Our electricians and pipe fitters bridge pairs of supports with short rails, then bolt clamps, trays and small cabinets to them.
We need a solid strut channel section for this work: unbroken back, open slot, supplied without fittings.

1. Volume: 100,000 pieces a year.
2. Length: 304.8 mm (12 in) ±3 mm, to finish flush with our support pairs. Each support is 41 mm wide.
3. Outside section: 41.3 x 41.3 mm ±0.4 mm, to suit the clamps, brackets and end fittings we already hold.
4. It must take our MFMA-4 channel nuts, 20 mm wide and 35 mm long, anywhere along the slot. They enter through a 22.2 mm mouth and turn 90 degrees on two rounded corners. Their grooves are at 24.7 mm centres and seat 7.1 mm behind the slot face.
5. Load, slot up or down, supported at the ends: 9 kN spread evenly, or 4.5 kN on one nut at midspan. Beam bending stress must stay below 60% of guaranteed yield, with no permanent set anywhere.
6. Sag under either load: 0.5 mm at most, so that conduit runs stay in line.
7. Mass: 0.9 kg at most. A fitter holds it overhead in one hand.
8. Fitters drill single 14 mm fixing holes through the back on site, wherever the anchors fall.
9. Environment: indoors with occasional condensation, ISO 9223 class C2. No red rust on the faces for 15 years. Fitters can paint cut ends and drilled holes.
10. It must bond to earth through a channel nut, with no scraping of the surface.

**Design reasoning**

**What the brief fixes, and what it leaves open**

1. The existing nuts and clamps fix the outside, the mouth and the seating depth. I choose the number of pieces, the material, the wall, the bend radius and the protection.

2. I size the beam for 10.3 kN spread evenly, 14% above the 9 kN asked. Half of that, 5.15 kN, at midspan gives the same bending moment. I take the span as the full 304.8 mm, which is on the safe side because the supports reach inwards from the ends.

3. There are two separate load cases. One is the whole channel bending between its supports. The other is local: a single nut pulling on two lips, or the lips bearing on the supports with the slot down. That one is harder to satisfy.

**One strip, hooked twice**

4. The section is one strip: a flat back, two walls, and two lips that turn through 180 degrees to point at the back. The returns end 7.1 mm behind the slot face, where the nut grooves seat.
   - A square tube with a 22.2 mm slot cut in it has no edge at 7.1 mm, so the grooves have nothing to hold.
   - A plain U with two welded lip strips has the right shape. It also needs 2 x 0.3048 m x 100,000 = 61 km of weld a year, and the heat burns off zinc beside every seam.

5. The material is galvanised steel. An aluminium extrusion of the same section would be light, but its stiffness is a third of steel's. At 9 kN it would sag about 0.66 mm against the 0.5 mm allowed. A thicker back would reduce that, but steel meets the limit in one even thickness.

**A wall held between the nut and the lip**

6. The wall is 2.5 mm. With a 22.2 mm mouth, the return centres are 22.2 + 2.5 = 24.7 mm apart, which matches the nut grooves.
   - A 3 mm wall with the same 2 mm inside radius needs two 5 mm outside radii in each lip. The lip is only (41.3 − 22.2)/2 = 9.55 mm wide, so they do not fit.
   - A 2 mm wall puts the return centres at 24.2 mm. It also raises local bending stress in the lips by (2.5/2)² = 1.56 times.

7. The inside bend radius is 2 mm, or 0.8 of the wall, and the outside radius is 4.5 mm. Two outside radii take 9.0 mm of the 9.55 mm lip, leaving a crown flat of 0.55 mm. A larger radius would soon use that up. Each return keeps 7.1 − 4.5 = 2.6 mm of straight edge for the groove.

8. Room for the nut:
   - The mouth clears a 20 mm nut by 1.1 mm a side.
   - The inside width is 36.3 mm, so the 35 mm nut has 0.65 mm at each end once turned.
   - The nut reaches (35 − 22.2)/2 = 6.4 mm past each side of the mouth, which covers the 2.5 mm return.
   - There is 31.7 mm between the lip edges and the back for the nut and its spring.

9. The back has 32.3 mm of flat between its corner bends, enough for a 14 mm hole and its washer.

**Beam strength**

10. The section has an area of about 335 mm², a second moment of about 72,000 mm⁴ and a modulus at the lips of about 3,100 mm³. At 10.3 kN the stress is 10,300 x 304.8 / 8 / 3,100 = 127 MPa. At 9 kN it is 111 MPa.

11. That stress only means something against a guaranteed yield. Galvanised DX51D guarantees none. S250GD guarantees 250 MPa, enough for the beam but not for the lips, which reach about 310 MPa under one nut. The coil is therefore EN 10346 HX380LAD+Z275, at least 380 MPa, with a certificate. It costs more and springs back further, and its tight bends need a forming trial. Plain DX51D must not be bought for this rated part.

**Zinc before forming**

12. Z275 carries 275 g/m² over both faces, a mean of about 19 microns a face. Class C2 takes up to 0.7 microns a year, or 10.5 microns in 15 years. The thinnest spot to expect, 40% of 235 g/m² on one face, is still 13 microns.
    - Dipping after forming would also cover the cut edges. However, zinc can collect in the 4.55 mm gap between return and wall, and on the edges that seat in the nut.
    - Powder coat insulates, so it would have to be scraped for earthing. On pre-galvanised strip the slit lip edges are bare steel, so the nut's teeth bite metal and make contact.

**Rolling rather than folding**

13. The channel is cold roll formed. A year's output is 100,000 x 0.3048 m = 30.5 km, about 25 hours at 20 m/min. That is little running for a full set of rolls, so the work suits a line that also rolls this profile in long lengths.

14. A press brake would need six bends a piece, 600,000 a year, with a punch that fits the 4.55 mm gap behind each return.

15. Rolling best suits one constant, symmetric section with no local features. This section has none.

**Making**

1. Buy the coil already galvanised, with its yield certificate.
2. Slit to about 131 mm, to be set when the rolls are tuned. Width errors end up in the lip depth.
3. Level the strip and guide it on centre.
4. Start the hooks while the strip is flat, raise the walls, and close the lips last. Overbend slightly for springback.
5. Straighten, then shear square to 304.8 mm on the line.
6. Check the mouth, the lip depth and the level of the two lips, and turn a sample nut in the slot.

Apart from the coil, nothing is bought in. Nuts, bolts and caps are not supplied.

**Fitting on site**

The factory has nothing to assemble.

1. Drill the back where needed, deburr, and paint bare steel with zinc-rich paint.
2. Fix the channel with its slot within reach.
3. Press in each nut and turn it 90 degrees until the lip edges sit in its grooves.
4. Lay the fitting across both crowns and tighten the bolt. Take out any spare nut.
5. Bond to earth through a channel nut.

**Check against the brief**

1. Volume: met, about 25 hours of rolling a year.
2. Length: 304.8 mm as designed; the ±3 mm is to be tested on sheared pieces.
3. Outside section: 41.3 x 41.3 mm as designed; the tolerance is to be tested along rolled lengths.
4. Nuts: met at nominal size (mouth 22.2 mm, return centres 24.7 mm, depth 7.1 mm). To be tested with sample nuts.
5. Load:
   - Beam bending stress: met, 111 MPa or 29% of HX380LAD's 380 MPa, against 60% allowed.
   - No permanent set: to be tested. With 4.5 kN on one nut, each lip takes 2,250 N at 7.05 mm from the wall's centre. If only the 20 mm under the nut worked, the stress would be about 760 MPa. The lip spreads the load further along, and I estimate about 310 MPa. That is above S250GD's yield and would rely on cold work in the bends; it is 82% of HX380LAD's. At midspan the beam's 111 MPa crosses it in the same lips with the opposite sign, and the two count as √(310² + 310 x 111 + 111²) = 378 MPa, or 99% of HX380LAD's yield. HX380LAD therefore needs that cold work for its margin too, and the test load must hang from a nut at midspan.
   - At the end supports with the slot down, the lips carry 4.5 kN on each 41 mm support. I estimate about 310 MPa in the lip bends, again above S250GD's yield and 82% of HX380LAD's. In S250GD the walls there have little in reserve too: I estimate that they start to yield near 12.6 kN, 1.4 times the 9 kN. HX380LAD raises that to 12.6 x 380 / 250 = 19.2 kN. Also to be tested.
6. Sag: met for the beam, 5 x 9,000 x 304.8³ / (384 x 210,000 x 72,000) = 0.22 mm of the 0.5 mm allowed, plus a few hundredths from shear. Local give of the lips, under a nut or on the supports with the slot down, is to be tested.
7. Mass: met, 335 mm² x 304.8 mm x 7.85 g/cm³ = 0.80 kg, under the 0.9 kg limit.
8. Drilling: met for net bending stress. A 14 mm hole at midspan cuts the lip modulus to about 2,870 mm³, giving 120 MPa or 32% of HX380LAD's yield. The hole's rim can see about three times the back's 86 MPa, or 260 MPa, slightly above S250GD's yield but 68% of HX380LAD's. That is to be tested, and holes are better away from midspan, but the brief lets them fall there. With 4.5 kN on a nut at the same place, the lips reach √(310² + 310 x 120 + 120²) = 384 MPa, over HX380LAD's yield: no permanent set is missed on that estimate. Before release the coil must go up a grade, to HX420LAD, or a closer calculation of the lips must show less stress.
9. Rust: met on the flat faces by the zinc sum. The outside of the bends stretches by about 1.25/3.25 = 38%, which thins the thinnest 13 microns to about 9.4, short of the 10.5 needed: missed there. The coil needs a heavier coat, at least 10.5 x 1.38 = 14.5 microns at its thinnest, and the zinc on the formed bends is still to be tested. The slit lip edges are bare and rely on the zinc beside them; some staining comes with coating first. Whether it may show there has still to be asked of the buyer. The brief allows no red rust on the faces, so whether it runs onto them is to be tested. If it may not show, or does run, the edges need a protection that conducts.
10. Earth bonding: the nut seats on the bare slit edges, with no coating to scrape; the resistance of the joint, new and after staining, is to be tested.

Two limits remain. An open section twists easily, so loads belong on its centre plane. Nothing stops a loose nut from sliding out of an open end. Overhead it could fall on someone, so fitters must tighten every nut under its fitting and take out any spare ones before they leave.

**Still to prove in the coil**

The HX380LAD coil has yet to go through its forming trial, and its grade and zinc coat must be settled first. It also holds up release until the lips, the end supports and a drilled back have carried their loads without permanent set.

design.py (build123d, millimetres) builds the pieces and their assembly, and ends with product, the parts list, where each made piece names the folder of its shop programs. Its other words: bodies: what moves as one, the first standing still; order: each copy with the way it comes from, and how far; carries: the load of its use; yearly: how many are made in a year; spec: the ratings, loads, sizes and flows of such a product.

FILE: design.py
from build123d import *

LENGTH = 304.8
WIDTH = 41.3
HEIGHT = 41.3
WALL = 2.5  # 12 gauge strip, 0.098 in
SLOT = 22.2  # MFMA-4 mouth, 7/8 in: passes a channel nut 20 wide
LIP_DEPTH = 7.1  # MFMA-4 lip, 9/32 in: its edge sits in the nut's groove
BEND_R = 2.0

COIL = "EN 10346 HX380LAD+Z275"  # low-alloy, pre-galvanised, yield 380 MPa at least: the lips reach about 310 MPa under one nut
RATED_LOAD = 10300
MIDSPAN_LOAD = RATED_LOAD / 2  # N, at one point: the same bending moment


def make_channel():
    with BuildPart() as channel:
        with BuildSketch(Plane.XZ) as section:
            # Back, walls and lip crowns
            with Locations((0, HEIGHT / 2)):
                RectangleRounded(WIDTH, HEIGHT, BEND_R + WALL)
                RectangleRounded(WIDTH - 2 * WALL, HEIGHT - 2 * WALL, BEND_R, mode=Mode.SUBTRACT)
            # Lip returns, with the slot between them
            with Locations((0, LIP_DEPTH / 2)):
                Rectangle(SLOT + 2 * WALL, LIP_DEPTH)
                Rectangle(SLOT, LIP_DEPTH, mode=Mode.SUBTRACT)
            # Bends from the crowns into the returns, outside and inside
            fillet(section.vertices().group_by(Axis.Y)[0].sort_by_distance((0, 0, 0))[:2], BEND_R + WALL)
            fillet(section.vertices().group_by(Axis.Y)[1].sort_by_distance((0, 0, 0))[:2], BEND_R)
        extrude(amount=-LENGTH)
    return channel.part


if __name__ == "__main__":
    channel = make_channel()
    assembly = Compound(children=[
        Location((0, 0, 0)) * channel,  # Channel-1
    ])

product = {
    "name": "Solid strut channel 41 x 41",
    "yearly": 100000,
    "pieces": {
        "Channel": {"folder": "channel", "material": "galvanised steel HX380LAD", "finish": "zinc steel"},
    },
    "bodies": {"frame": ["Channel-1"]},
    "order": [{"put": ["Channel-1"]}],
    # A beam, simply supported at its two ends: 127 MPa in the lips at midspan, a third of the yield of the coil
    "carries": [{"on": ["Channel-1"], "newtons": RATED_LOAD}],
    "spec": {
        "size": [WIDTH, LENGTH, HEIGHT], "grams": 800, "mates": [["Channel-1", "strut"]],
        "loads": [{"on": "Channel-1", "newtons": MIDSPAN_LOAD, "way": [0, 0, -1], "at": [0, LENGTH / 2, HEIGHT]}],
    },
}
